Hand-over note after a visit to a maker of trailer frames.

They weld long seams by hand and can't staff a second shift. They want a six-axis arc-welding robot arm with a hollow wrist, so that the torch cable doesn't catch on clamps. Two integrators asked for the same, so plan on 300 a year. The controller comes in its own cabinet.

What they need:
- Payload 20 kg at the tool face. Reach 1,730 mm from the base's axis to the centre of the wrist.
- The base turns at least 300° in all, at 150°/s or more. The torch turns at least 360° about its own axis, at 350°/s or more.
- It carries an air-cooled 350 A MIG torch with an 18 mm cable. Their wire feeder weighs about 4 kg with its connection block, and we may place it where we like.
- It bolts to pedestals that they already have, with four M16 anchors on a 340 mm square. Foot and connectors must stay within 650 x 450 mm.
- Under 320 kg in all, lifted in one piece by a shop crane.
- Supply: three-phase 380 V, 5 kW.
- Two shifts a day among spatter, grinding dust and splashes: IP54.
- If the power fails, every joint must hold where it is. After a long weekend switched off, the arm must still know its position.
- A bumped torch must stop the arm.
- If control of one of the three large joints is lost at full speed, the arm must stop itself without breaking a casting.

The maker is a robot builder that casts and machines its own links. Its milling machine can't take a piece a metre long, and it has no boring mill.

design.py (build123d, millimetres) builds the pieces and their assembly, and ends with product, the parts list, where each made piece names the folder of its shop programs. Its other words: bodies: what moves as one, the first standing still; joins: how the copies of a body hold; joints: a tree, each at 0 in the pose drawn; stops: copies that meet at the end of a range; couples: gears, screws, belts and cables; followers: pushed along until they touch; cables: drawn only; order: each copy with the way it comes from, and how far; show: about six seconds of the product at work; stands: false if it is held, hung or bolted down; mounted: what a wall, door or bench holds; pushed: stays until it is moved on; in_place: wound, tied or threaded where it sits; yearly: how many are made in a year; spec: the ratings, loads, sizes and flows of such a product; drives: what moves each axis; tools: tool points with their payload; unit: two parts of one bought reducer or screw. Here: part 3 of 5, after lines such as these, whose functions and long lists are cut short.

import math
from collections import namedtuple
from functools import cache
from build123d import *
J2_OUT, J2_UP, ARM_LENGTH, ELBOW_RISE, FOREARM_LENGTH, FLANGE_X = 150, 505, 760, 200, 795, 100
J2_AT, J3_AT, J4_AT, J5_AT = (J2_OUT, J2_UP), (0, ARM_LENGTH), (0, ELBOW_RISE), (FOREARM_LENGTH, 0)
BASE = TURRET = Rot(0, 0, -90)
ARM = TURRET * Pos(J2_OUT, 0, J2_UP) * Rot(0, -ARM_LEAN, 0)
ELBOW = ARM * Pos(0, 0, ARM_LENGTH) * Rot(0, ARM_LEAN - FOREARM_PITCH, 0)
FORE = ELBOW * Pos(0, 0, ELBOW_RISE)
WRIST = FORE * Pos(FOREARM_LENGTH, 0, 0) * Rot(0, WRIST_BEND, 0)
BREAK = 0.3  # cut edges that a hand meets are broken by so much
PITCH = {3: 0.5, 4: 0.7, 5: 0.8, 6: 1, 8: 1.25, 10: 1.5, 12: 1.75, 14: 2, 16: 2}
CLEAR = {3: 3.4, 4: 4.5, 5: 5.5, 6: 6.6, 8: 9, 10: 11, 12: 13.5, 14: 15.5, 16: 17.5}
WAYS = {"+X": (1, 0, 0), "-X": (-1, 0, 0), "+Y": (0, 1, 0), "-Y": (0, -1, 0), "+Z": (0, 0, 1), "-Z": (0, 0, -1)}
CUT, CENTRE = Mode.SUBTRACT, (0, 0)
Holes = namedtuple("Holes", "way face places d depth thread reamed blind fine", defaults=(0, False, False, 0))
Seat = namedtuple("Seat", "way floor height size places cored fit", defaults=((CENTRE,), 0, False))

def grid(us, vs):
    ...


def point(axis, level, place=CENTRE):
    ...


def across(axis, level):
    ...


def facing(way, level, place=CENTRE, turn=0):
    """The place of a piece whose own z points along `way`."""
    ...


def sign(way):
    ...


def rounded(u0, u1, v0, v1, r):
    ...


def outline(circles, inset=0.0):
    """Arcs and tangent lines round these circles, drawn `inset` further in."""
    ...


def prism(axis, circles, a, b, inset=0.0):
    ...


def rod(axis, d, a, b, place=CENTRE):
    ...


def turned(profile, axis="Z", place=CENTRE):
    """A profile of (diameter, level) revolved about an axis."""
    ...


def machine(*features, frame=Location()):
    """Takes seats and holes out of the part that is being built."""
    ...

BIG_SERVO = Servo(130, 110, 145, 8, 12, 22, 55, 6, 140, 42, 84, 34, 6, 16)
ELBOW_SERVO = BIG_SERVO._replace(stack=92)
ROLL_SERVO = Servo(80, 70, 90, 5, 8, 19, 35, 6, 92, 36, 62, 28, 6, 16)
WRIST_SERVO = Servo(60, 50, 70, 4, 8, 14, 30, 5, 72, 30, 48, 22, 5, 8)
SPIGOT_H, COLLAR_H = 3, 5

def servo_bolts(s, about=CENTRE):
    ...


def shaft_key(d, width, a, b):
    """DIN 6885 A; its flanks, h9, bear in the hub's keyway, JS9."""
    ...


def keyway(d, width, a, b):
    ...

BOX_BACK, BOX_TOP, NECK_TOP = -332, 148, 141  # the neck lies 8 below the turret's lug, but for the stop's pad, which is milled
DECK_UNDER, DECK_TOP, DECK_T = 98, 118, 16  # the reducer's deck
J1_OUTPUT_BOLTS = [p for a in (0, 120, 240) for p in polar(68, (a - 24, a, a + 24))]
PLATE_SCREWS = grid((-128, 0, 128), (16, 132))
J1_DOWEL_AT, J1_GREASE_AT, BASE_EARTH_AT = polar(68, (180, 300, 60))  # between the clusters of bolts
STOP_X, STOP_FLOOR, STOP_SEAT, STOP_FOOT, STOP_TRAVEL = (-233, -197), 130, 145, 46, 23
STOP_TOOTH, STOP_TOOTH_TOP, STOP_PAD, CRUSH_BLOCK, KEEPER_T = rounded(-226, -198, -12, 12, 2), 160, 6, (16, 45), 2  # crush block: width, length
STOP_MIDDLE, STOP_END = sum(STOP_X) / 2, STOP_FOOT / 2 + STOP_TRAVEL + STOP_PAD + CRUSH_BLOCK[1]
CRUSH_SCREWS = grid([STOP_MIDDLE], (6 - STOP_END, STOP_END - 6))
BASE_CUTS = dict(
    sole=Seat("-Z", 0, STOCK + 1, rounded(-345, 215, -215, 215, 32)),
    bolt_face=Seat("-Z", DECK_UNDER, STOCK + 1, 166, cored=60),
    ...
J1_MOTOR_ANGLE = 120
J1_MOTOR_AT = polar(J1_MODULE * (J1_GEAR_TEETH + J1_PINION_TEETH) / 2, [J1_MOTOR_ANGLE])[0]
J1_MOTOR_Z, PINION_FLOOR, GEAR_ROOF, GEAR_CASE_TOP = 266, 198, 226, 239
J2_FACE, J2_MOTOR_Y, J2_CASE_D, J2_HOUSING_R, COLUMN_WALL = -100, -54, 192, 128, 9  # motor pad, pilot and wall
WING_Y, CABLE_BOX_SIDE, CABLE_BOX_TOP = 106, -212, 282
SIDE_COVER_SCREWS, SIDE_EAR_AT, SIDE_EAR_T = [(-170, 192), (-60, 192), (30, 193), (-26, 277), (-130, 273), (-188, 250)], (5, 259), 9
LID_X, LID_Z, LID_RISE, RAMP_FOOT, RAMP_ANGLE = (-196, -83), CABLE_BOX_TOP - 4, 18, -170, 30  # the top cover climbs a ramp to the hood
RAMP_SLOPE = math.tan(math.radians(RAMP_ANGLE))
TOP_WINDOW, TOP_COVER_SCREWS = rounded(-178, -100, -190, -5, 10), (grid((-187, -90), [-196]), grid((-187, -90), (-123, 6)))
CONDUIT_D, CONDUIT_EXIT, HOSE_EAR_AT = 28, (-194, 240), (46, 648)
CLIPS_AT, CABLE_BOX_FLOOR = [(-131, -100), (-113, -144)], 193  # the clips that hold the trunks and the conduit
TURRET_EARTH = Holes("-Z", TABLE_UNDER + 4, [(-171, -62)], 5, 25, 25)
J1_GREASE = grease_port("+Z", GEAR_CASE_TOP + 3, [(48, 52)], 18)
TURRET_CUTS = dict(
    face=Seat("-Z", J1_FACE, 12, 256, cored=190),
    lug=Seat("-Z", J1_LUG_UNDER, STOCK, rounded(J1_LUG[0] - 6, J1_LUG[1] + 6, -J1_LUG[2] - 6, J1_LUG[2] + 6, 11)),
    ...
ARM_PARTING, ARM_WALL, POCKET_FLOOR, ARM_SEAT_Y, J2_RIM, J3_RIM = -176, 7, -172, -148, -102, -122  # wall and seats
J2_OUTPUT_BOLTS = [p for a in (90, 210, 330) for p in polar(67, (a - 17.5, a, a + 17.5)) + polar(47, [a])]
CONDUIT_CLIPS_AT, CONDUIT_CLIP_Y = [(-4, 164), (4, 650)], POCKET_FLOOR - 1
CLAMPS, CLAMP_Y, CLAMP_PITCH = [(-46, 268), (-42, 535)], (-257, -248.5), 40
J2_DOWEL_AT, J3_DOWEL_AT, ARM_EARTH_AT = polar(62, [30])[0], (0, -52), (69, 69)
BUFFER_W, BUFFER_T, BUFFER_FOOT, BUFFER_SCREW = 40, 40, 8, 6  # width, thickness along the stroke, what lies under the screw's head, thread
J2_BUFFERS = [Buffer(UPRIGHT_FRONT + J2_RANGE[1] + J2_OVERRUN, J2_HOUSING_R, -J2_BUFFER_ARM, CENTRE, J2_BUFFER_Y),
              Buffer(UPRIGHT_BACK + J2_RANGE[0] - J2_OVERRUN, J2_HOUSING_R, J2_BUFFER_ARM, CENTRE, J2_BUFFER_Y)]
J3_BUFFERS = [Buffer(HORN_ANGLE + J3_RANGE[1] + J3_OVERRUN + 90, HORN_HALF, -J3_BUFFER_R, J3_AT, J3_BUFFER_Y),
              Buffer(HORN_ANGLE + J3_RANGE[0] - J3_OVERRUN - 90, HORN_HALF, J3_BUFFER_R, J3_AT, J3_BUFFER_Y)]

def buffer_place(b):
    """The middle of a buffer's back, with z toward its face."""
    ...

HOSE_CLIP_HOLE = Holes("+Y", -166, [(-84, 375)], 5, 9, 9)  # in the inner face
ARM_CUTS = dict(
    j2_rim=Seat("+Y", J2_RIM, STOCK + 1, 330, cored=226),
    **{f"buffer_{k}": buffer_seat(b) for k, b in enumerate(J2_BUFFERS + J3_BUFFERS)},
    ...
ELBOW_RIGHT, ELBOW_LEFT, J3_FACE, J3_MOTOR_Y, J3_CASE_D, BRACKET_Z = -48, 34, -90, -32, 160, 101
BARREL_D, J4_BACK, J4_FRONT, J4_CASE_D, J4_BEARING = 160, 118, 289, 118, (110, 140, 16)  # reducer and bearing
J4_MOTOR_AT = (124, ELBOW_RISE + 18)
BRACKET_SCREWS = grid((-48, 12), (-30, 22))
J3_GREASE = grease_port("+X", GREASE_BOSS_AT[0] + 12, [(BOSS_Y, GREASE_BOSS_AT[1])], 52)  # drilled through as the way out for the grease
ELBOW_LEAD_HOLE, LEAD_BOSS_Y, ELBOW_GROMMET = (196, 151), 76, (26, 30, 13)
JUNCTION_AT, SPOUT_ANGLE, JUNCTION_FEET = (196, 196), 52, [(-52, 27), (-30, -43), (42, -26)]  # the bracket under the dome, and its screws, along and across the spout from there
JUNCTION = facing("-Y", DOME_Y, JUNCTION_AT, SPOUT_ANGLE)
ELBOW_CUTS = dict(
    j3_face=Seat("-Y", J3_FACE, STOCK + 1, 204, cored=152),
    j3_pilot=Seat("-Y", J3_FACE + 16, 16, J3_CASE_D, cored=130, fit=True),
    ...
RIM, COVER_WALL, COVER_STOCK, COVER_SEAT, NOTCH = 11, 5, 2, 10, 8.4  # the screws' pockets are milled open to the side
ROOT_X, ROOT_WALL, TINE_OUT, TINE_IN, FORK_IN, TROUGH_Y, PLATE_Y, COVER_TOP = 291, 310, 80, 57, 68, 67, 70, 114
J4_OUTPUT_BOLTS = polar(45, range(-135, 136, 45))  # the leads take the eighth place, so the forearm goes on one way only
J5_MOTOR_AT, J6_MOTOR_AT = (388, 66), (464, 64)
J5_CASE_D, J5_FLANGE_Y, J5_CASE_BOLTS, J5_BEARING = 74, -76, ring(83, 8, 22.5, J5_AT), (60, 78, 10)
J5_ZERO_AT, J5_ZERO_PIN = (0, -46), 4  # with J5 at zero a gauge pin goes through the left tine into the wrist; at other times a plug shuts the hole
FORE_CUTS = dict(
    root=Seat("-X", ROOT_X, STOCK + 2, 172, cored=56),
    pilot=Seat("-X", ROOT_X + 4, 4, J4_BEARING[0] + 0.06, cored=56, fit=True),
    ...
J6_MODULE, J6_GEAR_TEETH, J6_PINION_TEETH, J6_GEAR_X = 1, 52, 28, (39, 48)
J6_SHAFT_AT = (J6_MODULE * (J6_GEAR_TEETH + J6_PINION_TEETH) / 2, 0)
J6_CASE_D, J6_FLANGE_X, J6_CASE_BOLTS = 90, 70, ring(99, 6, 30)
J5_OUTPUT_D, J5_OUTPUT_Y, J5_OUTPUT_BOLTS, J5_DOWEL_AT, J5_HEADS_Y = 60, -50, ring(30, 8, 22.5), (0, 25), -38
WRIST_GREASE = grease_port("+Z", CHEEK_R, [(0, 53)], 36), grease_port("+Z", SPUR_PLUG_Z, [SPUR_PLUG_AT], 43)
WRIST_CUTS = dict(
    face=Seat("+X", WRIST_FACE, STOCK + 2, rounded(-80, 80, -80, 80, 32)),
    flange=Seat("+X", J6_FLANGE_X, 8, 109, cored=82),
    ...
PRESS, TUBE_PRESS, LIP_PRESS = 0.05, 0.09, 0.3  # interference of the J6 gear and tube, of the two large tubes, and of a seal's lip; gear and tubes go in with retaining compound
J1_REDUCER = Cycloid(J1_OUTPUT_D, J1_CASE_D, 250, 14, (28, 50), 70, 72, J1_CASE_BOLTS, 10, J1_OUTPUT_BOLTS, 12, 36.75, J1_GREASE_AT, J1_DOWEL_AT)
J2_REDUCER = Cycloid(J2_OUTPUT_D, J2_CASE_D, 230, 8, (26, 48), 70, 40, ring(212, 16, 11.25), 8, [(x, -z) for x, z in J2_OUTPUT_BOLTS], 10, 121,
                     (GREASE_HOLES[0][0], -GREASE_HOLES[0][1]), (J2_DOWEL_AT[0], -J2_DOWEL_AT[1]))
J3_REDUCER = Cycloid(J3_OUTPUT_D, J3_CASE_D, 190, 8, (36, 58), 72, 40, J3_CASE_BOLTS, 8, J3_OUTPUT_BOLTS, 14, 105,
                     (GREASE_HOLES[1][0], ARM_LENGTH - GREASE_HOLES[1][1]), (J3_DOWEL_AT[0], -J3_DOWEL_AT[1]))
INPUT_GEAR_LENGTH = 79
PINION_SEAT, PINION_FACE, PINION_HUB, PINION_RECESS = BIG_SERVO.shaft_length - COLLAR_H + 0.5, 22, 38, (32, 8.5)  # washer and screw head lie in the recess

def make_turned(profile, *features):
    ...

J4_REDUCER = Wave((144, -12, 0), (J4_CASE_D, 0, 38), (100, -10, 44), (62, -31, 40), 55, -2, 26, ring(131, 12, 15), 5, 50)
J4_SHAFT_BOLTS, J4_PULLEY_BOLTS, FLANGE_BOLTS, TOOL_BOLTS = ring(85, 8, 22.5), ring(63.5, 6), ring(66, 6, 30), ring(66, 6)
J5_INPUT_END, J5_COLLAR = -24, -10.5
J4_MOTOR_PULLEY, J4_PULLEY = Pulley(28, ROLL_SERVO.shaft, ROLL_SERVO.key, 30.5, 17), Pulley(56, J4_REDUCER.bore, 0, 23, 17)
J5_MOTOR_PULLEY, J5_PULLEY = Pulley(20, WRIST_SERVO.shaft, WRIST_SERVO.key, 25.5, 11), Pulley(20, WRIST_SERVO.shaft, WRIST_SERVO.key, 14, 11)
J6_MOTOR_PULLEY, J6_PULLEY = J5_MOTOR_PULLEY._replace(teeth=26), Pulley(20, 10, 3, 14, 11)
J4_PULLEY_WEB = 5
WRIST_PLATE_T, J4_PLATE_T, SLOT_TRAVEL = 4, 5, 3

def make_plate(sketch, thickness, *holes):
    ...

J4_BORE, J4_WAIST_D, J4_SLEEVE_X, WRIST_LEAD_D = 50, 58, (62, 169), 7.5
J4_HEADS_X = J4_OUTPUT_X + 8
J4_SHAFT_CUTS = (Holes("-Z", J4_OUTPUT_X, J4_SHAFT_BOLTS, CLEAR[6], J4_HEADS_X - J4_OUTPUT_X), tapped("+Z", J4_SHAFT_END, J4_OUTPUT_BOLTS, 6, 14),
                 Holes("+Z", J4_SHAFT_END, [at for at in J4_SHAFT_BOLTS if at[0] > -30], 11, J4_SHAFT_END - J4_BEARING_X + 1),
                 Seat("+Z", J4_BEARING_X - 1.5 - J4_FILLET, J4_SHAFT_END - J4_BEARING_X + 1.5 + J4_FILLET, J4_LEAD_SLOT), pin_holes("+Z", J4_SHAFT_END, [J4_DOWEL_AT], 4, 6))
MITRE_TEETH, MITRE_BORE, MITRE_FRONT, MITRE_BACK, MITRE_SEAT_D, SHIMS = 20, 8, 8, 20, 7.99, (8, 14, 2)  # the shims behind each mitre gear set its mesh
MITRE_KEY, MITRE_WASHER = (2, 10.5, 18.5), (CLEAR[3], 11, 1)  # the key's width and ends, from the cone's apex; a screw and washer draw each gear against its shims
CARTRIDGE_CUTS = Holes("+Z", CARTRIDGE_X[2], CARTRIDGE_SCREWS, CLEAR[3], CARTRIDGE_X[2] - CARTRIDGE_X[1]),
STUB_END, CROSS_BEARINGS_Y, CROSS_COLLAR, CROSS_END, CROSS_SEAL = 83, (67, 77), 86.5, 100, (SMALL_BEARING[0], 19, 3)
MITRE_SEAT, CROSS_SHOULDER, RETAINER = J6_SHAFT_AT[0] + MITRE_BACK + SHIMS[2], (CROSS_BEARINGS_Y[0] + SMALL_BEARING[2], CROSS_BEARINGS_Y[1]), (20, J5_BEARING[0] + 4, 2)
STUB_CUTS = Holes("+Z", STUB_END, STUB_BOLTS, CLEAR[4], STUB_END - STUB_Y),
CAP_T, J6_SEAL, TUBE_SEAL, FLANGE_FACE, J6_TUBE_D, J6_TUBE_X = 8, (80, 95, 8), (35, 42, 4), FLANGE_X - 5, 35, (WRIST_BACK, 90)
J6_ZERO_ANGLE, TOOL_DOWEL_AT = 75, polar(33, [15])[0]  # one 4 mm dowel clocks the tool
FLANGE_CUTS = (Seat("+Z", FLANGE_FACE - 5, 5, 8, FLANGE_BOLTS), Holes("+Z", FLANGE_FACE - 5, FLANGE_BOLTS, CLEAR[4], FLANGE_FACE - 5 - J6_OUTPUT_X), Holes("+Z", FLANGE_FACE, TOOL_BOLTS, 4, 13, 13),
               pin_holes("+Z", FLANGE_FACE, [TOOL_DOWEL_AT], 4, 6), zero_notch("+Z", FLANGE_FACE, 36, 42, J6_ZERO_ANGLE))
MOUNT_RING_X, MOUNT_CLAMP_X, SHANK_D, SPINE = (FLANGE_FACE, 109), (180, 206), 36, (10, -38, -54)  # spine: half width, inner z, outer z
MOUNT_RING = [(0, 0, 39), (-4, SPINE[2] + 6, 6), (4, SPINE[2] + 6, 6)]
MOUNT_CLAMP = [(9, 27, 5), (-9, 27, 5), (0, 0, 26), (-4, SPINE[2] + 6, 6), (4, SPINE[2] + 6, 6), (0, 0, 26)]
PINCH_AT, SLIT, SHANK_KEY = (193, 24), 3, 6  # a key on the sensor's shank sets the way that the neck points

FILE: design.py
MOUNT_CUTS = dict(
    pilot=Seat("-X", FLANGE_X + 0.5, 5.5, 55.1, fit=True),  # a milled slip fit over the flange's 55 pilot
    bore=Seat("-X", MOUNT_RING_X[1], 8.5, 42),
    gap=Seat("+Z", SPINE[1], 78, rounded(MOUNT_RING_X[1], MOUNT_CLAMP_X[0], -52, 52, 11)),
    slit=Seat("+Z", 16, 16, rounded(MOUNT_CLAMP_X[0] - 5, MOUNT_CLAMP_X[1] + 5, -SLIT / 2, SLIT / 2, 1.49)),
    shank=Seat("+X", MOUNT_CLAMP_X[0], MOUNT_CLAMP_X[1] - MOUNT_CLAMP_X[0], SHANK_D, fit=True),
    bolts=Holes("-X", MOUNT_RING_X[0], TOOL_BOLTS, CLEAR[4], MOUNT_RING_X[1] - MOUNT_RING_X[0]),
    dowel=Holes("-X", MOUNT_RING_X[0], [TOOL_DOWEL_AT], 4, MOUNT_RING_X[1] - MOUNT_RING_X[0], reamed=True),
    access=Seat("+X", MOUNT_CLAMP_X[0] - 1, MOUNT_CLAMP_X[1] - MOUNT_CLAMP_X[0] + 1, 8, [at for at in TOOL_BOLTS if abs(at[1]) > 1]),  # flutes for a straight driver
    head=Seat("-Y", -9, 14, 11, [PINCH_AT]),
    clearance=Holes("-Y", -9, [PINCH_AT], CLEAR[6], 9),
    pinch=Holes("-Y", 0, [PINCH_AT], 6, 18, 18),
)
SENSOR_X, BOOT_END, NECK_CLAMP_END, NECK_BEND_X, NECK_ANGLE, NECK_R, NECK_D, NOZZLE = (MOUNT_CLAMP_X[1], 272), 304, 334, 352, 22, 80, 15, (32, 128)
NECK_END = Pos(NECK_BEND_X, 0, -NECK_R) * Rot(0, NECK_ANGLE, 0) * Pos(0, 0, NECK_R)


def make_torch_mount():
    with BuildPart() as mount:
        add(prism("X", MOUNT_RING, *MOUNT_RING_X))
        add(prism("X", MOUNT_CLAMP, MOUNT_RING_X[1], MOUNT_CLAMP_X[1]))
        machine(*MOUNT_CUTS.values())
        add(facing("+X", 0, turn=180) * keyway(SHANK_D, SHANK_KEY, *MOUNT_CLAMP_X), mode=CUT)
    return mount.part


def make_torch_part(*profile):
    with BuildPart() as part:
        add(turned(profile, "X"))
    return part.part


def make_shock_sensor():
    with BuildPart() as sensor:
        add(make_torch_part((14, MOUNT_CLAMP_X[0] - 2), (SHANK_D - 1, MOUNT_CLAMP_X[0] - 2), (SHANK_D, MOUNT_CLAMP_X[0] - 1), (SHANK_D, SENSOR_X[0]), (42, SENSOR_X[0]), (44, SENSOR_X[0] + 2),
                            (44, SENSOR_X[1] - 2), (42, SENSOR_X[1]), (14, SENSOR_X[1])))
        add(facing("+X", 0, turn=180) * shaft_key(SHANK_D, SHANK_KEY, MOUNT_CLAMP_X[0] + 2, MOUNT_CLAMP_X[1] - 2))
        add(prism("X", [(10, 8, 8), (16, 13, 6)], SENSOR_X[0] + 14, SENSOR_X[1] - 12))  # the switch's housing
        machine(Seat("-Y", -19, 4, 5, [(SENSOR_X[0] + 14, 2)]))
    return sensor.part


def make_torch_boot():
    x = SENSOR_X[1]
    return make_torch_part((14, x), (39, x), (39, x + 7), (34, x + 10), (36, x + 14), (30, x + 18), (31, x + 22), (25, x + 26), (25, BOOT_END), (14, BOOT_END))


def make_cable_nut():
    with BuildPart() as nut:
        add(make_torch_part((14, 158), (25, 158), (28, 161), (28, MOUNT_CLAMP_X[0] - 2), (14, MOUNT_CLAMP_X[0] - 2)))
        add(Rot(-45, 0, 0) * (rod("Y", 7, -16, -12, (169, 0)) - rod("Y", 3, -16, -14, (169, 0))))  # its clamp screw
    return nut.part


def make_cable_ferrule():
    return make_torch_part((0, 134), (23, 134), (23, 158), (0, 158))


def make_cable_boot():
    return make_torch_part((18.2, 104), (35, 104), (35, 120), (30, 134), (18.2, 134))


def make_neck_clamp():
    with BuildPart() as clamp:
        add(prism("X", [(0, 0, 17), (-13, 9, 5), (-13, -15, 5)], BOOT_END, NECK_CLAMP_END))
        add(rod("X", NECK_D, BOOT_END, NECK_CLAMP_END), mode=CUT)
        machine(Seat("-Y", -15, 3, 6, grid((BOOT_END + 8, NECK_CLAMP_END - 8), [-11])))
    return clamp.part

def make_neck():
    end = NECK_END.position
    with BuildPart() as neck:
        with BuildLine():
            start = Line((BOOT_END, 0, 0), (NECK_BEND_X, 0, 0))
            TangentArc(start @ 1, end, tangent=start % 1)
            Line(end, (NECK_END * Pos(NOZZLE[0], 0, 0)).position)
        with BuildSketch(Plane.YZ.offset(BOOT_END)):
            Circle(NECK_D / 2)
            Circle(3, mode=CUT)
        sweep()
    return neck.part


def make_insulator():
    return make_torch_part((6, NOZZLE[0]), (18, NOZZLE[0]), (18, NOZZLE[0] + 24), (6, NOZZLE[0] + 24))


def make_nozzle():
    a, b = NOZZLE[0] + 24, NOZZLE[1]
    return make_torch_part((15, a), (18, a), (18, b - 12), (16, b), (13, b), (15, b - 12))


def make_contact_tip():
    a, b = NOZZLE[0] + 24, NOZZLE[1] - 2
    return make_torch_part((1.4, a), (11, a), (11, a + 32), (8, a + 32), (8, b - 8), (4, b), (1.4, b))


# ---------------------------------------------------------------- sheet covers
SIDE_COVER, SIDE_COVER_T = [(32, 206.5, 20), (34, 214, 20), (-8, 268, 18), (-190, 276, 7), (-179, 204.5, 18)], 3
GLAND_AT, GLAND_THREAD, SPARE_HOLE, SPARE_HOLE_D = (-158, 246), 25, (-81, 248), 20
LID_Y, TOP_COVER_T, LID_BEND_R, LID_FOOT = (-210, 16), 2, 2, RAMP_FOOT - 0.6  # the cover's ramp stands clear of the casting's, for the gasket


def sheet_sketch(circles, *holes):
    """An outline less round holes (diameter, places) and windows (circles, places)."""
    with BuildSketch() as sheet:
        add(Face(outline(circles)))
        for size, places in holes:
            with Locations(*places):
                add(Face(outline(size if isinstance(size, list) else [(0, 0, size / 2)])), mode=CUT)
    return sheet.sketch


def side_cover_sketch():
    return sheet_sketch(SIDE_COVER, (CLEAR[4], [*SIDE_COVER_SCREWS, SIDE_EAR_AT]), (GLAND_THREAD + 0.4, [GLAND_AT]), (SPARE_HOLE_D, [SPARE_HOLE]))


def make_side_cover():
    return make_plate(side_cover_sketch(), SIDE_COVER_T)


def make_top_cover():
    t, foot = TOP_COVER_T, LID_FOOT - TOP_COVER_T / 2 * math.tan(math.radians(RAMP_ANGLE / 2))
    section = strip([(LID_Y[0], t / 2), (foot, t / 2), (foot + LID_RISE / RAMP_SLOPE, LID_RISE + t / 2), (LID_Y[1], LID_RISE + t / 2)], t, LID_BEND_R)
    with BuildPart() as cover:
        extrude(across("X", LID_X[0]) * section, amount=LID_X[1] - LID_X[0], dir=(1, 0, 0))
        add(prism("Z", rounded(*LID_X, *LID_Y, 6), 0, LID_RISE + t), mode=Mode.INTERSECT)
        machine(*[Holes("+Z", z + t, places, CLEAR[4], t) for z, places in zip((0, LID_RISE), TOP_COVER_SCREWS)])
    return cover.part


# ---------------------------------------------------------------- harness bracket and wrist plugs
# The conduit ends in a fitting on the bracket's tab. Five leads run on, unbroken, through one grommet. The two wrist leads, which wear, plug in here;
# a clip takes their pull, and they leave through the other grommet. Places are along and across the spout.
JUNCTION_T, TAB_FOOT, TAB_LEAN, TAB_HALF, TAB_RISE, TAB_BEND_R = 3, -112, 40, 18, 42, 3  # the tab's outer face starts from TAB_FOOT, and leans back over the bracket
FITTING = (25, 20, 34, 30)  # thread, bore, flats, height
FITTING_AT = Pos(TAB_FOOT, 0, 0) * Rot(0, TAB_LEAN, 0) * Pos(0, 0, TAB_RISE) * Rot(0, -90, 0)
FIXED_LEADS_AT, WRIST_LEADS_AT, LEAD_CLIP_AT, PLUGS_AT = (-40, -14), (47, 12), (20, 36), (-8, 19)
PLUG, PLUG_HOUSING, PLUG_FOOT = (20, 26, 10), (24, 30, 26), (20, 3)  # length, width, height; the housing's screws stand so far to each side, on a foot so thick
PLUG_DEPTH, PLUG_LEVELS, PLUG_KEY = 11, (7, 19), (4, 1)
PLUG_SCREWS = grid([-5], (-PLUG_FOOT[0], PLUG_FOOT[0]))
JUNCTION_THREADS = (Holes("+Z", JUNCTION_T, [(PLUGS_AT[0] + u, PLUGS_AT[1] + v) for u, v in PLUG_SCREWS], 3, JUNCTION_T, JUNCTION_T), Holes("+Z", JUNCTION_T, [LEAD_CLIP_AT], 5, JUNCTION_T, JUNCTION_T))
JUNCTION_PLAN = [(-66, -10, 8), (*JUNCTION_FEET[1], 6), (*JUNCTION_FEET[2], 6), (*WRIST_LEADS_AT, 21), (20, 40, 8), (-15, 40, 6), (*JUNCTION_FEET[0], 5), (-66, 10, 8)]


def junction_sketch(neck_end):
    """The flat part of the bracket, with its neck as far as `neck_end`."""
    with BuildSketch() as plan:
        add(sheet_sketch(JUNCTION_PLAN, (CLEAR[4], JUNCTION_FEET), (ELBOW_GROMMET[1], [FIXED_LEADS_AT, WRIST_LEADS_AT])))
        with Locations((neck_end, 0)):
            Rectangle(-62 - neck_end, 2 * TAB_HALF, align=(Align.MIN, Align.CENTER))
    return plan.sketch


def make_harness_bracket():
    t, lean = JUNCTION_T, math.radians(TAB_LEAN)
    corner = TAB_FOOT + t / 2 * (math.tan(lean) + 1 / math.cos(lean))
    tip = FITTING_AT * Pos(TAB_HALF + 1, 0, -t / 2)
    with BuildPart() as bracket:
        extrude(Plane.XZ * strip([(-70, t / 2), (corner, t / 2), (tip.position.X, tip.position.Z)], t, TAB_BEND_R), amount=TAB_HALF, both=True)
        with BuildSketch(Plane(FITTING_AT)):
            Rectangle(TAB_HALF + 2, 2 * TAB_HALF + 2, align=(Align.MIN, Align.CENTER))
            Circle(TAB_HALF, mode=CUT)
            Circle(FITTING[0] / 2 + 0.2)
        extrude(amount=-t, mode=CUT)
        extrude(junction_sketch(-72), amount=t, dir=(0, 0, 1))
        machine(*JUNCTION_THREADS)
    return bracket.part


def make_conduit_fitting():
    """The conduit's end locks into its socket."""
    with BuildPart() as fitting:
        add(make_bulkhead(*FITTING[:3], FITTING[3] + 4) & rod("Z", 60, -12, FITTING[3]))
        machine(Seat("+Z", 8, FITTING[3] - 8, CONDUIT_D + 0.4))
    return fitting.part


def plug_section(play=0.0):
    """Twelve poles in two rows, with a rib off centre as its key."""
    with BuildSketch(Plane.YZ) as section:
        Rectangle(PLUG[1] + play, PLUG[2] + play)
        with Locations((PLUG[1] / 4, PLUG[2] / 2)):
            Rectangle(PLUG_KEY[0] + play, 2 * PLUG_KEY[1] + play)
    return section.sketch


def make_plug_housing():
    """Its two sockets open toward +x, at x = 0."""
    length, width, height = PLUG_HOUSING
    with BuildPart() as housing:
        Box(length, width, height, align=(Align.MAX, Align.CENTER, Align.MIN))
        add(prism("Z", [(*at, 4.5) for at in PLUG_SCREWS], 0, PLUG_FOOT[1]))
        for z in PLUG_LEVELS:
            extrude(Pos(0, 0, z) * plug_section(0.1), amount=PLUG_DEPTH, dir=(-1, 0, 0), mode=CUT)
        machine(Holes("+Z", PLUG_FOOT[1], PLUG_SCREWS, CLEAR[3], PLUG_FOOT[1]))
    return housing.part


def make_lead_plug():
    with BuildPart() as plug:
        extrude(plug_section(), amount=PLUG[0], dir=(1, 0, 0))
    return plug.part


# ---------------------------------------------------------------- connector plate and battery board
PANEL, PANEL_T = rounded(-138, 138, 7, 141, 8), 4
# The two bulkhead housings, size 16B, stand side by side along the top, where their levers swing up into the open
SOCKETS, SOCKET_WINDOW, SOCKET_SCREWS = grid((-63, 63), [104]), rounded(-43, 43, -17.5, 17.5, 2), grid((-51.5, 51.5), (-16, 16))
WELD_SOCKET_AT, WELD_THREAD, GAS_AT, GREASE_AT, GAS_THREAD, EARTH_AT = (-12, 50), 24, (-66, 44), (-102, 44), 14, (-100, 70)
WELD_TAIL, WELD_LUG = (18, 22), (22, 4, 18, 40)  # the socket's brass tail: diameter, length; the lug: its palm's width and thickness, its barrel's offset and end
WELD_TERMINAL = Holes("-Z", -WELD_TAIL[1], [CENTRE], 10, 15)
LOCK_WASHER_T, LUG_T = 0.6, 1
BOARD_AT, BOARD_OUTLINE, BOARD_T, BOARD_HOLES, SPACER = (68, 54), rounded(-29, 29, -44, 44, 2), 1.6, grid((-24.5, 24.5), (-39.5, 39.5)), 20
BOARD_PLUG_Y, CELLS, HOLDER_PEGS = -37, grid((-12, 12), [-20]), [(-6, 2.75), (6, 49.2)]  # cells: plus ends of two Keystone 2460 holders
# The cells face a window in the plate, under a cover of their own: they are changed from outside, with the power on and the harness in place.
BATTERY_AT, BATTERY_WINDOW = (BOARD_AT[0] + 6, BOARD_AT[1]), rounded(-32, 32, -22, 22, 6)
BATTERY_COVER, BATTERY_COVER_T, BATTERY_SCREWS = rounded(-44, 44, -27, 27, 6), 2, grid((-38, 38), [0])
# Three glands on a plate behind the sockets take the pull and twist of the trunks and the welding cable; 95 mm lie free for the cores to fan out, and for the lug.
POWER_TRUNK_D, SIGNAL_TRUNK_D, RELIEF_GAP, RELIEF_T, RELIEF_POSTS = 18, 12, 120, 3, grid((-40, 15), (31, 74))
RELIEF_AT = grid((-70, WELD_SOCKET_AT[0], 50), [WELD_SOCKET_AT[1] + WELD_LUG[2]])  # power, welding, signal
PANEL_CUTS = (Holes("+Z", PANEL_T, [(y + u, z + v) for y, z in SOCKETS for u, v in SOCKET_SCREWS], 4, PANEL_T, PANEL_T),
              Holes("+Z", PANEL_T, [(BOARD_AT[0] + v, BOARD_AT[1] - u) for u, v in BOARD_HOLES], 3, PANEL_T, PANEL_T), Holes("+Z", PANEL_T, [EARTH_AT], 5, PANEL_T, PANEL_T),
              Holes("+Z", PANEL_T, RELIEF_POSTS, 6, PANEL_T, PANEL_T), Holes("+Z", PANEL_T, [(BATTERY_AT[0] + u, BATTERY_AT[1] + v) for u, v in BATTERY_SCREWS], 4, PANEL_T, PANEL_T))


def panel_sketch():
    return sheet_sketch(PANEL, (CLEAR[5], PLATE_SCREWS), (SOCKET_WINDOW, SOCKETS), (WELD_THREAD + 0.4, [WELD_SOCKET_AT]), (GAS_THREAD + 0.4, [GAS_AT, GREASE_AT]),
                        (BATTERY_WINDOW, [BATTERY_AT]))


def make_connector_plate():
    return make_plate(panel_sketch(), PANEL_T, *PANEL_CUTS)


def battery_cover_sketch():
    return sheet_sketch(BATTERY_COVER, (CLEAR[4], BATTERY_SCREWS))


def make_battery_cover():
    return make_plate(battery_cover_sketch(), BATTERY_COVER_T)


def relief_sketch():
    return sheet_sketch([(*RELIEF_POSTS[0], 8), (*RELIEF_POSTS[2], 8), (*RELIEF_AT[2], 20), (*RELIEF_AT[0], 20)], (GLAND_THREAD + 0.4, RELIEF_AT), (CLEAR[6], RELIEF_POSTS))


def make_relief_plate():
    return make_plate(relief_sketch(), RELIEF_T)


def make_battery_board():
    pegs = [(x + u, y + v) for x, y in CELLS for u, v in HOLDER_PEGS]
    return make_plate(sheet_sketch(BOARD_OUTLINE, (3.2, BOARD_HOLES), (2.6, pegs)), BOARD_T)


def make_socket():
    with BuildPart() as socket:
        add([prism("Z", rounded(-58.5, 58.5, -21.5, 21.5, 5), 0, 4), prism("Z", rounded(-46, 46, -21.5, 21.5, 5), 4, 28), prism("Z", rounded(-41, 41, -16.5, 16.5, 3), -16, 0)])
        add(prism("Z", rounded(-42, 42, -17.5, 17.5, 3), 18, 28), mode=CUT)
        add([rod("Z", 3, 18, 26, at) for at in grid(range(-28, 29, 8), (-10, 0, 10))])
        add(rod("X", 7, 44, 50, (0, 14)) + rod("X", 7, -50, -44, (0, 14)))  # the lever's pivots; it is drawn open
        add([prism("X", [(0, 14, 7), (-38, 24, 5), (-14, 28, 5)][::-1], x, x + 1.5) for x in (-47.7, 46.2)] + [rod("X", 9, -47, 47, (-38, 24))])
        machine(Holes("+Z", 4, SOCKET_SCREWS, CLEAR[4], 4))
    return socket.part


def make_weld_socket():
    with BuildPart() as socket:
        add([make_bulkhead(WELD_THREAD, 13, 36, 24), rod("Z", WELD_TAIL[0], -WELD_TAIL[1], -4)])
        machine(WELD_TERMINAL)
    return socket.part


def make_weld_lug():
    """Its palm lies on z = 0; its barrel runs along z."""
    palm, thickness, offset, end = WELD_LUG
    with BuildPart() as lug:
        add([prism("Z", [(0, 0, palm / 2), (0, offset, 8.5)], 0, thickness), rod("Z", WELD_CABLE_D - 0.4, thickness, end, (0, offset))])
        machine(Holes("+Z", thickness, [CENTRE], 10.5, thickness), Holes("+Z", end, [(0, offset)], 11.5, 24))
    return lug.part


def make_bulkhead(thread, bore, head, height):
    """A socket, coupling or gland: its thread points to -z."""
    with BuildPart() as fitting:
        with BuildSketch():
            RegularPolygon(head / 2, 6, major_radius=False)
        extrude(amount=5)
        add(turned([(0, -12), (thread, -12), (thread, 1), (head - 2, 1), (head - 2, height - 4), (head - 8, height), (0, height)]))
        add(rod("Z", bore, -12, height), mode=CUT)
    return fitting.part


def make_locknut(thread, flats, height=5):
    with BuildPart() as nut:
        with BuildSketch():
            RegularPolygon(flats / 2, 6, major_radius=False)
            Circle(thread / 2, mode=CUT)
        extrude(amount=height)
    return nut.part


def make_earth_lug():
    with BuildPart() as lug:
        add(prism("Z", [(0, 0, 5), (-9, 0, 2.8)], 0, LUG_T))
        add([rod("X", 5.6, -17, -9, (0, 3.2)), rod("X", 2, -10, -8, (0, 1))])
        add(rod("Z", 5.3, 0, LUG_T), mode=CUT)
    return lug.part


def make_grommet(bore, outside, length):
    return make_turned([(bore, 0), (outside - 1, 0), (outside + LIP_PRESS, 1), (outside + LIP_PRESS, length - 3), (outside + 6, length - 3), (outside + 6, length), (bore + 2, length), (bore, length - 1)])


def make_blind_grommet(hole, wall):
    return make_turned([(0, 1.5), (hole + 4, 1.5), (hole + 5, 0), (hole + LIP_PRESS, 0), (hole + LIP_PRESS, -wall), (hole + 3, -wall), (hole, -wall - 2), (hole - 5, -wall - 2), (hole - 5, 0), (0, 0)])


def make_zero_plug():
    d = J5_ZERO_PIN
    return make_turned([(0, 1.5), (d + 2, 1.5), (d + 2, 0), (d + LIP_PRESS, 0), (d + LIP_PRESS, -6), (d - 1, -8), (0, -8)])


def make_spacer(m, flats, length, thread):
    with BuildPart() as spacer:
        with BuildSketch():
            RegularPolygon(flats / 2, 6, major_radius=False)
        extrude(amount=length)
        add(rod("Z", m, -PANEL_T, 0))
        add(rod("Z", m, length - thread, length), mode=CUT)
    return spacer.part


Clip = namedtuple("Clip", "d offset screw")
HOSE_D, CLIP_T = 8, 2
TRUNK_CLIP, CONDUIT_CLIP, HOSE_CLIP, LEAD_CLIP = Clip(POWER_TRUNK_D + SIGNAL_TRUNK_D, 26, 6), Clip(CONDUIT_D, 25, 6), Clip(HOSE_D, 13, 5), Clip(2 * WRIST_LEAD_D, 17, 5)


def make_clip(c):
    """DIN 3016, rubber-lined; its screw stands at the origin."""
    with BuildPart() as clip:
        add([rod("Y", c.d + 6, -7.5, 7.5, (-c.offset, c.d / 2 + 3)), prism("Z", rounded(-c.offset, 7.5, -7.4, 7.4, 3), 0, CLIP_T)])
        add([rod("Y", c.d, -8, 8, (-c.offset, c.d / 2 + 3)), rod("Z", CLEAR[c.screw], 0, CLIP_T)], mode=CUT)
    return clip.part


def make_grease_elbow():
    """Its taper thread points to -z, its tube to -x."""
    with BuildPart() as elbow:
        add([make_locknut(4, 12), rod("Z", 8, -7, 0), rod("Z", 11, 5, 19), rod("X", 10, -20, 0, (0, 13))])
        add([rod("Z", 4, -7, 15), rod("X", 6, -20, 0, (0, 13))], mode=CUT)
    return elbow.part


# ---------------------------------------------------------------- bent sheet: cable clamps and feeder bracket
WELD_CABLE_D, CLAMP_T, CLAMP_W, CLAMP_LENGTH, CLAMP_R = 17, 1.5, 18, 54, 1.5  # 70 mm2, for 350 A
LINER = (WELD_CABLE_D - 0.4, WELD_CABLE_D + 4.6, CLAMP_W + 4)  # a slit rubber sleeve in each clamp: bore, outside, length
CLAMP_INSIDE = LINER[1] - 0.6  # with the cable in it, the sleeve's wall is squeezed by a fifth
BRACKET_T, BRACKET_R, BRACKET_X, BRACKET_Y, WING, RIB = 4, 4, (-205, 26), (-84, 60), (-205, -135, 276), (-205, 26, 72)  # wing and rib: from x, to x, to z
FEEDER_SCREWS = grid((-195, -101), (-42, 34))


def strip(middle, thickness, radius):
    """The section of a bent strip whose middle runs through these points."""
    steps = [(Vector(b) - Vector(a)).normalized() for a, b in zip(middle, middle[1:])]
    lefts = [Vector(-s.Y, s.X) * (thickness / 2) for s in steps]
    shifts, turns = [lefts[0], *((a + b) / (1 + a.dot(b) / a.dot(a)) for a, b in zip(lefts, lefts[1:])), lefts[-1]], [math.copysign(1, a.cross(b).Z) for a, b in zip(steps, steps[1:])]
    with BuildSketch() as section:
        Polygon(*[Vector(p) - s for p, s in zip(middle, shifts)], *[Vector(p) + s for p, s in zip(middle, shifts)][::-1], align=None)
        for p, s, turn in zip(middle[1:], shifts[1:], turns):
            fillet(section.vertices().sort_by_distance(Vector(p) + s * turn)[0], radius)
            fillet(section.vertices().sort_by_distance(Vector(p) - s * turn)[0], radius + thickness)
    return section.sketch


def make_cable_clamp():
    leg, foot, top = (CLAMP_INSIDE + CLAMP_T) / 2, CLAMP_T / 2, CLAMP_INSIDE + CLAMP_T / 2
    section = strip([(-CLAMP_LENGTH / 2, foot), (-leg, foot), (-leg, top), (leg, top), (leg, foot), (CLAMP_LENGTH / 2, foot)], CLAMP_T, CLAMP_R)
    with BuildPart() as clamp:
        extrude(Plane.XZ * section, amount=CLAMP_W / 2, both=True)
        machine(Holes("+Z", CLAMP_T, grid((-CLAMP_PITCH / 2, CLAMP_PITCH / 2), [0]), CLEAR[5], CLAMP_T))
    return clamp.part


def bracket_plan():
    """The shelf's outline, with a tongue for the wing on its right; the rib runs along all of its left."""
    (back, front), (right, left), bend = BRACKET_X, BRACKET_Y, BRACKET_R + BRACKET_T
    return [(back, right + bend), (WING[1], right + bend), (WING[1], right + 2 * bend), (front, right + 4 * bend), (front, left - bend), (back, left - bend)]


def wing_side():
    low = BRACKET_Z + BRACKET_T + BRACKET_R
    return [(WING[0], low), (WING[1], low), (WING[1], 190), (-198, 240), (-276, WING[2]), (-290, 232), (-258, 166), (WING[0], low + 22)]


def rib_side():
    high = BRACKET_Z - BRACKET_R
    return [(RIB[0], high), (RIB[0], high - 22), (RIB[1], RIB[2]), (RIB[1], high)]


def make_feeder_bracket():
    (right, left), z, t, r = BRACKET_Y, BRACKET_Z, BRACKET_T, BRACKET_R
    with BuildPart() as bracket:
        for plane, corners in ((across("Z", z), bracket_plan()), (across("Y", right + t), wing_side()), (across("Y", left), rib_side())):
            with BuildSketch(plane):
                Polygon(*corners, align=None)
            extrude(amount=t, dir=plane.z_dir)
        for (a, b, _), y, centre, start in ((WING, right + t + r, z + t + r, 180), (RIB, left - t - r, z - r, 0)):
            with BuildSketch(across("X", a)):
                with Locations((y, centre)):
                    Circle(r + t)
                    Circle(r, mode=CUT)
                    Rectangle(r + t, r + t, rotation=start, align=(Align.MIN, Align.MIN), mode=Mode.INTERSECT)
            extrude(amount=b - a)
        chamfer([edge for edge in bracket.edges().filter_by(Axis.X, reverse=True) if edge.length > t + 1], BREAK)  # the cut outline is deburred on both sides
        machine(Holes("+Z", z + t, BRACKET_SCREWS + FEEDER_SCREWS, CLEAR[6], t))
    return bracket.part


# ---------------------------------------------------------------- other bought parts
FEEDER_FOOT, FEEDER_OUTLET, FEEDER_TERMINAL, FEEDER_GAS, FEEDER_PLUG = BRACKET_Z + BRACKET_T, -42, (-64, -56, 182), (-240, -42, 176), (-148, 98, 151)
TERMINAL_CLAMP = Holes("+Z", ELBOW_RISE + 17, [(-95, 0)], 5, 7.5)  # its screw bears on the terminal's spigot


def make_feeder():
    # bought; its foot insulates the welding current from the robot. Its rolls and motor are plain rounds
    z = FEEDER_FOOT
    with BuildPart() as feeder:
        add(prism("Z", rounded(-203, -93, -50, 42, 6), z, z + 5))
        add(prism("Y", [(-128, z + 12, 10), (-124, 220, 12), (-190, 242, 16), (-268, 238, 12), (-262, 180, 12), (-176, z + 12, 10)], -30, 24))  # roll stand
        add([rod("Y", 26, -37, -30, (x, h)) for x, h in grid((-216, -160), (184, 216))])  # feed rolls
        add(rod("Z", 14, 226, 254, (-140, -14)))  # pressure knob
        add(rod("Y", 12, FEEDER_GAS[1], -30, FEEDER_GAS[::2]))
        add(rod("X", 34, -120, -85, J4_AT) - rod("X", 20, -105, -85, J4_AT))
        add(rod("Y", 70, 24, 120, (-148, 186)))  # gear motor
        fillet(feeder.edges().sort_by(Axis.Y)[-1], 6)
        machine(Holes("+Z", z + 5, FEEDER_SCREWS, CLEAR[6], 5), TERMINAL_CLAMP)
    return feeder.part


def make_feeder_terminal():
    with BuildPart() as terminal:
        add(prism("X", rounded(-18, 18, ELBOW_RISE - 36, ELBOW_RISE + 16, 4), -85, FEEDER_OUTLET))
        add([rod("Y", 22, FEEDER_TERMINAL[1], -18, FEEDER_TERMINAL[::2]), rod("X", 20, -105, -85, J4_AT)])
    return terminal.part


def make_feeder_nut():
    """ISO 7040, M6."""
    with BuildPart() as nut:
        add([make_locknut(6, 10, 5.2), turned([(6, 5.2), (9.4, 5.2), (8, 7), (6, 7)])])
    return nut.part


EYES = {16: (27, 35, 63)}  # DIN 580: the thread's length, and the eye's inside and outside


def make_eye_bolt(m):
    length, inside, outside = EYES[m]
    with BuildPart() as eye:
        add([rod("Z", m, -length, 0), turned([(0, 0), (inside, 0), (inside, 3), (1.4 * m, 0.2 * outside), (0, 0.2 * outside)])])
        with Locations(Pos(0, 0, outside / 2 + 0.5) * Rot(90, 0, 0)):
            Torus((outside + inside) / 4, (outside - inside) / 4)
    return eye.part


def make_buffer(y):
    """Its back is z = 0; the screw's head lies deeper than the stroke."""
    with BuildPart() as buffer:
        with BuildSketch():
            RectangleRounded(y[1] - y[0], BUFFER_W, 2)
        extrude(amount=BUFFER_T)
        machine(Seat("+Z", BUFFER_FOOT, BUFFER_T - BUFFER_FOOT, 11), Holes("+Z", BUFFER_FOOT, [CENTRE], CLEAR[BUFFER_SCREW], BUFFER_FOOT))
    return buffer.part


def make_dowel(d, length):
    """ISO 2338, m6."""
    return make_turned([(0, 0), (0.8 * d, 0), (d, d / 10), (d, length - d / 10), (0.8 * d, length), (0, length)])


def make_diamond_pin(d, length):
    """Its round shank is pressed in. Its head is relieved along x and bears on two lands, so it clocks a flange and leaves the centring to the pilot"""
    shank, press, slide = length / 2 - 0.5, d + 0.02, d - 0.02
    with BuildPart() as pin:
        add(make_turned([(0, 0), (0.8 * d, 0), (press, d / 10), (press, shank), (slide, shank), (slide, length - d / 10), (0.8 * d, length), (0, length)]))
        with BuildSketch(Plane.XY.offset(shank)):
            Circle(d)
            Polygon((0.35 * d, 0), (0, 0.7 * d), (-0.35 * d, 0), (0, -0.7 * d), mode=CUT)
        extrude(amount=length - shank, mode=CUT)
    return pin.part


HEADS = {3: (5.5, 2.5), 4: (7, 3), 5: (8.5, 4), 6: (10, 5), 8: (13, 6), 10: (16, 8), 12: (18, 10), 14: (21, 12), 16: (24, 14)}  # ISO 4762: head, key


@cache
def make_screw(m, length):
    head, key = HEADS[m]
    with BuildPart() as screw:
        add(turned([(0, -length), (m - 1.2 * min(PITCH[m], 1), -length), (m, 0.6 * min(PITCH[m], 1) - length), (m, 0), (head, 0), (head, 0.9 * m), (0.9 * head, m), (0, m)]))
        with BuildSketch(Plane.XY.offset(m)):
            RegularPolygon(key / 2, 6, major_radius=False)
        extrude(amount=-0.55 * m, mode=CUT)
    return screw.part


def make_plug(m=8):
    """DIN 906; its taper of 1 in 16 is drawn straight."""
    with BuildPart() as screw:
        add(turned([(0, -m), (m - 1.2 * min(PITCH[m], 1), -m), (m, 0.6 * min(PITCH[m], 1) - m), (m, 0), (0, 0)]))
        with BuildSketch():
            RegularPolygon(m / 4, 6, major_radius=False)
        extrude(amount=-0.39 * m, mode=CUT)
    return screw.part


# ---------------------------------------------------------------- where the units sit
Motor = namedtuple("Motor", "frame way face at turn rotor_turn servo")
MOTORS = {
    "J1": Motor(TURRET, "-Z", J1_MOTOR_Z, J1_MOTOR_AT, 90, -J1_MOTOR_ANGLE, BIG_SERVO),
    "J2": Motor(TURRET, "-Y", J2_MOTOR_Y, J2_AT, 90, 0, BIG_SERVO),
    "J3": Motor(ELBOW, "-Y", J3_MOTOR_Y, CENTRE, 180, 0, ELBOW_SERVO),
    "J4": Motor(ELBOW, "-X", J4_BACK, J4_MOTOR_AT, 0, 0, ROLL_SERVO),
    "J5": Motor(FORE, "-Y", -PLATE_Y, J5_MOTOR_AT, 180, 0, WRIST_SERVO),
    "J6": Motor(FORE, "+Y", PLATE_Y, J6_MOTOR_AT, 0, 0, WRIST_SERVO),
}
STATOR = {axis: m.frame * facing(m.way, m.face, m.at, m.turn) for axis, m in MOTORS.items()}
ROTOR = {axis: m.frame * facing(m.way, m.face, m.at, m.rotor_turn) for axis, m in MOTORS.items()}
COLLAR = {axis: place * Pos(0, 0, COLLAR_H) for axis, place in ROTOR.items()}
J1_UNIT = BASE * Pos(0, 0, DECK_TOP)
J2_CASE, J2_CARRIER = TURRET * facing("+Y", ARM_SEAT_Y, J2_AT), ARM * facing("+Y", ARM_SEAT_Y)
J3_CASE, J3_CARRIER = ELBOW * facing("+Y", ARM_SEAT_Y), ARM * facing("+Y", ARM_SEAT_Y, J3_AT)
J4_AXIS, J6_AXIS, J6_PINION_AXIS, CROSS_AXIS = FORE * facing("+X", 0), WRIST * facing("+X", 0), WRIST * facing("+X", 0, J6_SHAFT_AT), WRIST * facing("+Y", 0)
J4_UNIT, J6_UNIT = J4_AXIS * Pos(0, 0, J4_BACK), J6_AXIS * Pos(0, 0, J6_FLANGE_X)
J5_UNIT, J5_OUTPUT = FORE * facing("+Y", J5_FLANGE_Y, J5_AT), CROSS_AXIS * Pos(0, 0, J5_FLANGE_Y)
J4_PULLEY_AT = FORE * facing("-X", J4_BACK + J4_REDUCER.input[1] + J4_PULLEY.length - J4_PULLEY_WEB)
J5_PULLEY_AT = J5_UNIT * Pos(0, 0, J5_COLLAR) * Rot(0, 180, 0)
CROSS_SHAFT_AT, J6_PINION_AT = CROSS_AXIS * Rot(0, 0, 180 / MITRE_TEETH - 180 / J6_PINION_TEETH), J6_PINION_AXIS * Rot(0, 0, 180 / J6_PINION_TEETH)  # turned so that their teeth mesh
J6_PULLEY_AT, MITRES = CROSS_SHAFT_AT * Pos(0, 0, CROSS_COLLAR), (CROSS_SHAFT_AT * Pos(0, 0, J6_SHAFT_AT[0]), J6_PINION_AT)
BELT_Y, J4_BELT_X, WASHER_T = (90.5, 99.5), (83.5, 98.5), 1.5
PANEL_IN, PANEL_OUT, RELIEF_X = BOX_BACK, BOX_BACK - PANEL_T, BOX_BACK + RELIEF_GAP
CLIPS = [Pos(*at, CABLE_BOX_FLOOR) * Rot(0, 0, turn) for at, turn in zip(CLIPS_AT, (0, 90))]
ARM_CLIPS = [facing("-Y", CONDUIT_CLIP_Y, at) for at in CONDUIT_CLIPS_AT]
HOSE_CLIPS = facing("+Y", 0, HOSE_EAR_AT, 180), facing("+Y", HOSE_CLIP_HOLE.face, HOSE_CLIP_HOLE.places[0])
EARTHS = [BASE * facing("+X", PANEL_IN, EARTH_AT, 180), BASE * facing("-Z", DECK_UNDER, BASE_EARTH_AT), ARM * facing("-Y", POCKET_FLOOR, ARM_EARTH_AT, -45),
          TURRET * facing("+Z", CABLE_BOX_FLOOR, TURRET_EARTH.places[0], 90)]
STOP_ENDS = [BASE, BASE * Pos(STOP_MIDDLE, 0, 0) * Rot(0, 0, 180) * Pos(-STOP_MIDDLE, 0, 0)]
SIDE_OUT, WELD_LUG_AT, BOARD_PLACE = CABLE_BOX_SIDE - SIDE_COVER_T, facing("+X", PANEL_OUT + WELD_TAIL[1], WELD_SOCKET_AT), facing("-X", PANEL_IN + SPACER + BOARD_T, BOARD_AT, -90)
LEAD_CLIP_PLACE, PLUG_HOUSING_AT = JUNCTION * Pos(*LEAD_CLIP_AT, JUNCTION_T) * Rot(0, 0, 90), JUNCTION * Pos(*PLUGS_AT, JUNCTION_T)
BUFFER_PLACES = {axis: [ARM * buffer_place(b) for b in buffers] for axis, buffers in (("J2", J2_BUFFERS), ("J3", J3_BUFFERS))}
# wheel: where it sits, its length, its washer's bore and diameter
WHEELS = {"J1 pinion": (COLLAR["J1"], PINION_SEAT, 6, 30), "J4 motor pulley": (COLLAR["J4"], J4_MOTOR_PULLEY.length, 6, 50), "J5 motor pulley": (COLLAR["J5"], J5_MOTOR_PULLEY.length, 5, 35),
          "J6 motor pulley": (COLLAR["J6"], J6_MOTOR_PULLEY.length, 5, 45), "J5 pulley": (J5_PULLEY_AT, J5_PULLEY.length, 5, 35), "J6 pulley": (J6_PULLEY_AT, J6_PULLEY.length, 3, 35)}


def on(frame, holes, lift=0.0):
    """The places of screws whose heads bear `lift` above the face of these holes."""
    return [frame * facing(holes.way, holes.face + sign(holes.way) * lift, place) for place in holes.places]


def under(frame, way, level, places):
    return [frame * facing(way, level, place) for place in places]


# name: body, thread, length, places. All go in with medium thread locker; the faces of arm, carriers and covers get liquid gasket.
SCREWS = {
    "J1 carrier screw": ("base", 12, 40, under(BASE, "-Z", DECK_UNDER, J1_OUTPUT_BOLTS)),
    "J1 stop screw": ("base", 4, 25, under(BASE, "+Z", STOP_SEAT + KEEPER_T, CRUSH_SCREWS)),
    "Keeper screw": ("base", 4, 8, on(BASE, BASE_CUTS["keeper_screws"], KEEPER_T)),
    "Base earth screw": ("base", 5, 10, on(BASE, BASE_CUTS["earth"], LOCK_WASHER_T + LUG_T)),
    "Relief screw": ("base", 6, 12, under(BASE, "+X", RELIEF_X + RELIEF_T, RELIEF_POSTS)),
    "Welding lug screw": ("base", 10, 16, [BASE * WELD_LUG_AT * Pos(0, 0, WELD_LUG[1])]),
    "Connector plate screw": ("base", 5, 12, on(BASE, BASE_CUTS["plate_screws"], PANEL_T)),
    "Socket screw": ("base", 4, 8, under(BASE, "-X", PANEL_OUT - 4, PANEL_CUTS[0].places)),
    "Board screw": ("base", 3, 6, under(BASE, "+X", PANEL_IN + SPACER + BOARD_T, PANEL_CUTS[1].places)),
    "Battery cover screw": ("base", 4, 6, under(BASE, "-X", PANEL_OUT - BATTERY_COVER_T, PANEL_CUTS[4].places)),
    "Earth screw": ("base", 5, 12, under(BASE, "-X", PANEL_OUT, [EARTH_AT])),
    "J1 case screw": ("turret", 10, 35, on(TURRET, TURRET_CUTS["case_bolts"], 22)),
    "J1 motor screw": ("turret", 8, 25, on(TURRET, TURRET_CUTS["j1_motor_bolts"], BIG_SERVO.flange)),
    "J2 motor screw": ("turret", 8, 25, on(TURRET, TURRET_CUTS["j2_motor_bolts"], BIG_SERVO.flange)),
    "J2 case screw": ("turret", 8, 35, on(TURRET, TURRET_CUTS["j2_bolts"], 22)),

    "Side cover screw": ("turret", 4, 10, on(TURRET, TURRET_CUTS["side_screws"], SIDE_COVER_T) + on(TURRET, TURRET_CUTS["side_ear"], SIDE_COVER_T)),
    "Top cover screw": ("turret", 4, 8, on(TURRET, TURRET_CUTS["lid_screws"], TOP_COVER_T) + on(TURRET, TURRET_CUTS["hood_screws"], TOP_COVER_T)),
    "Clip screw": ("turret", 6, 12, under(TURRET, "+Z", CABLE_BOX_FLOOR + CLIP_T, CLIPS_AT)),
    "Turret earth screw": ("turret", 5, 10, under(TURRET, "+Z", CABLE_BOX_FLOOR + LOCK_WASHER_T + LUG_T, TURRET_EARTH.places)),
    "Ear clip screw": ("turret", 5, 8, on(TURRET, TURRET_CUTS["hose_clip"], CLIP_T)),
    "Hose clip screw": ("arm", 5, 8, on(ARM, HOSE_CLIP_HOLE, CLIP_T)),
    "Conduit clip screw": ("arm", 6, 12, under(ARM, "-Y", CONDUIT_CLIP_Y - CLIP_T, CONDUIT_CLIPS_AT)),
    "Arm earth screw": ("arm", 5, 10, on(ARM, ARM_CUTS["earth"], LOCK_WASHER_T + LUG_T)),
    **{f"{axis} buffer screw": ("arm", BUFFER_SCREW, 16, [place * Pos(0, 0, BUFFER_FOOT) for place in places]) for axis, places in BUFFER_PLACES.items()},
    "J2 arm screw": ("arm", 10, 40, under(ARM, "-Y", POCKET_FLOOR, J2_OUTPUT_BOLTS)),
    "J3 arm screw": ("arm", 14, 40, under(ARM, "-Y", POCKET_FLOOR, ARM_CUTS["j3_bolts"].places)),
    "Clamp screw": ("arm", 5, 8, on(ARM, ARM_CUTS["clamp_0"], CLAMP_T) + on(ARM, ARM_CUTS["clamp_1"], CLAMP_T)),
    "J3 case screw": ("elbow", 8, 40, on(ELBOW, ELBOW_CUTS["j3_bolts"], 22)),
    "Harness bracket screw": ("elbow", 4, 10, on(ELBOW, ELBOW_CUTS["harness_screws"], JUNCTION_T)),
    "Harness connector screw": ("elbow", 3, 6, on(ELBOW * JUNCTION, JUNCTION_THREADS[0], PLUG_FOOT[1])),
    "Lead clip screw": ("elbow", 5, 6, on(ELBOW * JUNCTION, JUNCTION_THREADS[1], CLIP_T)),
    "J3 motor screw": ("elbow", 8, 25, on(ELBOW, ELBOW_CUTS["j3_motor_bolts"], ELBOW_SERVO.flange)),
    "Coil guide screw": ("elbow", 4, 12, on(ELBOW, ELBOW_CUTS["guide_screw"])),
    "J4 case screw": ("elbow", 5, 20, on(ELBOW, ELBOW_CUTS["j4_bolts"], 12)),
    "J4 plate screw": ("elbow", 5, 12, on(ELBOW, ELBOW_CUTS["plate_screws"], J4_PLATE_T)),
    "J4 motor screw": ("elbow", 5, 14, under(STATOR["J4"], "-Z", -ROLL_SERVO.flange, servo_bolts(ROLL_SERVO))),
    "Belt case screw": ("elbow", 4, 16, on(ELBOW, ELBOW_CUTS["case_screws"], COVER_SEAT)),
    "Dome screw": ("elbow", 4, 16, on(ELBOW, ELBOW_CUTS["dome_screws"], COVER_SEAT)),
    "Bracket screw": ("elbow", 6, 12, on(ELBOW, ELBOW_CUTS["shelf_screws"], BRACKET_T)),
    "Feeder screw": ("elbow", 6, 16, under(ELBOW, "+Z", FEEDER_FOOT + 5, FEEDER_SCREWS)),
    "Terminal screw": ("elbow", 5, 8, on(ELBOW, TERMINAL_CLAMP, 1)),
    "J4 pulley screw": ("J4 input", 3, 12, under(J4_PULLEY_AT, "+Z", J4_PULLEY.length, J4_PULLEY_BOLTS)),
    "J4 shaft screw": ("forearm", 6, 16, under(J4_AXIS, "+Z", J4_HEADS_X, J4_SHAFT_BOLTS)),
    "Forearm screw": ("forearm", 6, 25, under(FORE, "+X", ROOT_WALL, J4_OUTPUT_BOLTS)),
    "J5 case screw": ("forearm", 4, 12, on(FORE, FORE_CUTS["j5_bolts"], 6)),
    "J5 plate screw": ("forearm", 4, 12, on(FORE, FORE_CUTS["-Yslots"], WRIST_PLATE_T)),
    "J6 plate screw": ("forearm", 4, 12, on(FORE, FORE_CUTS["+Yslots"], WRIST_PLATE_T)),
    "J5 motor screw": ("forearm", 4, 12, under(STATOR["J5"], "-Z", -WRIST_SERVO.flange, servo_bolts(WRIST_SERVO))),
    "J6 motor screw": ("forearm", 4, 12, under(STATOR["J6"], "-Z", -WRIST_SERVO.flange, servo_bolts(WRIST_SERVO))),
    "Right cover screw": ("forearm", 4, 16, on(FORE, FORE_CUTS["-Yscrews"], COVER_SEAT)),
    "Left cover screw": ("forearm", 4, 16, on(FORE, FORE_CUTS["+Yscrews"], COVER_SEAT)),
    "J5 output screw": ("wrist", 6, 20, under(WRIST, "+Y", J5_HEADS_Y, J5_OUTPUT_BOLTS)),
    "Stub screw": ("wrist", 4, 35, on(CROSS_AXIS, STUB_CUTS[0], RETAINER[2])),
    "Cartridge screw": ("wrist", 3, 8, on(J6_PINION_AXIS, CARTRIDGE_CUTS[0])),
    "Mitre gear screw": (None, 3, 8, [place * facing("-Z", MITRE_FRONT - MITRE_WASHER[2]) for place in MITRES]),
    "J6 case screw": ("wrist", 4, 10, on(WRIST, WRIST_CUTS["case_bolts"], 3.5)),
    "Wrist plate screw": ("wrist", 5, 10, on(WRIST, WRIST_CUTS["ears"], CAP_T - 5)),
    "Flange screw": ("flange", 4, 16, on(J6_AXIS, FLANGE_CUTS[1])),
    "Mount screw": ("flange", 4, 25, under(WRIST, "+X", MOUNT_RING_X[1], TOOL_BOLTS)),
    "Pinch screw": ("flange", 6, 20, on(WRIST, MOUNT_CUTS["clearance"])),
    "J2 gear screw": ("J2 rotor", 6, 40, [COLLAR["J2"] * Pos(0, 0, INPUT_GEAR_LENGTH)]),
    "J3 gear screw": ("J3 rotor", 6, 40, [COLLAR["J3"] * Pos(0, 0, INPUT_GEAR_LENGTH)]),
    **{f"{name} screw": ({"J5 pulley": "J5 input", "J6 pulley": "J6 shaft"}.get(name, name[:2] + " rotor"), m, {6: 16, 5: 12, 3: 8}[m], [place * Pos(0, 0, length + WASHER_T)])
       for name, (place, length, m, d) in WHEELS.items()},
}
PLUGS = {"J1 inlet plug": BASE * facing("-X", PANEL_OUT - 20, GREASE_AT), "J1 outlet plug": on(TURRET, J1_GREASE, -2.5)[0], "J2 inlet plug": on(ARM, ARM_CUTS["j2_grease"], -1)[0],
         "J2 outlet plug": on(TURRET, TURRET_CUTS["j2_grease"], -1)[0], "J3 inlet plug": on(ARM, ARM_CUTS["j3_grease"], -1)[0], "J3 outlet plug": on(ELBOW, J3_GREASE, -2)[0],
         "Wrist inlet plug": on(WRIST, WRIST_GREASE[0], -1)[0], "Wrist outlet plug": on(WRIST, WRIST_GREASE[1], -1)[0]}
# name: the floor of its gap, and its outside diameter
O_RINGS = {"J1 carrier O-ring": (BASE * Pos(0, 0, BASE_CUTS["o_ring"].floor), BASE_CUTS["o_ring"].size),
           **{f"{axis} case O-ring": (place * Pos(0, 0, c.length), c.case) for axis, place, c in (("J1", J1_UNIT, J1_REDUCER), ("J2", J2_CASE, J2_REDUCER), ("J3", J3_CASE, J3_REDUCER))},
           **{f"{axis} motor O-ring": (STATOR[axis] * Pos(0, 0, SPIGOT_H), BIG_SERVO.spigot) for axis in ("J1", "J2", "J3")}}


def radial(frame, hole, sunk, pilot=CENTRE):
    """The place of a pin that is sunk so far in its hole, with x along the radius from the pilot."""
    foot = point(hole.way, hole.face - sign(hole.way) * sunk, hole.places[0])
    return [frame * Plane(foot, point(hole.way, 0, hole.places[0]) - point(hole.way, 0, pilot), WAYS[hole.way]).location]


# name: body, diameter, length, and places on the floors of their holes. At J1 to J5 the link is centred on its drive by a pilot and clocked by one diamond pin
DIAMOND_PINS = {"J1 dowel": ("base", 10, 24, radial(BASE, BASE_CUTS["carrier_dowel"], 12)), "J2 dowel": ("arm", 10, 24, radial(ARM, ARM_CUTS["j2_dowel"], 12)),
                "J3 dowel": ("arm", 10, 24, radial(ARM, ARM_CUTS["j3_dowel"], 12, J3_AT)), "J4 dowel": ("forearm", 4, 12, radial(J4_AXIS, J4_SHAFT_CUTS[4], 5.5)),
                "J5 dowel": ("wrist", 5, 16, radial(WRIST, WRIST_CUTS["j5_dowel"], 8))}
DOWELS = DIAMOND_PINS | {"Tool dowel": ("flange", 4, 12, on(J6_AXIS, FLANGE_CUTS[3], -5.5))}
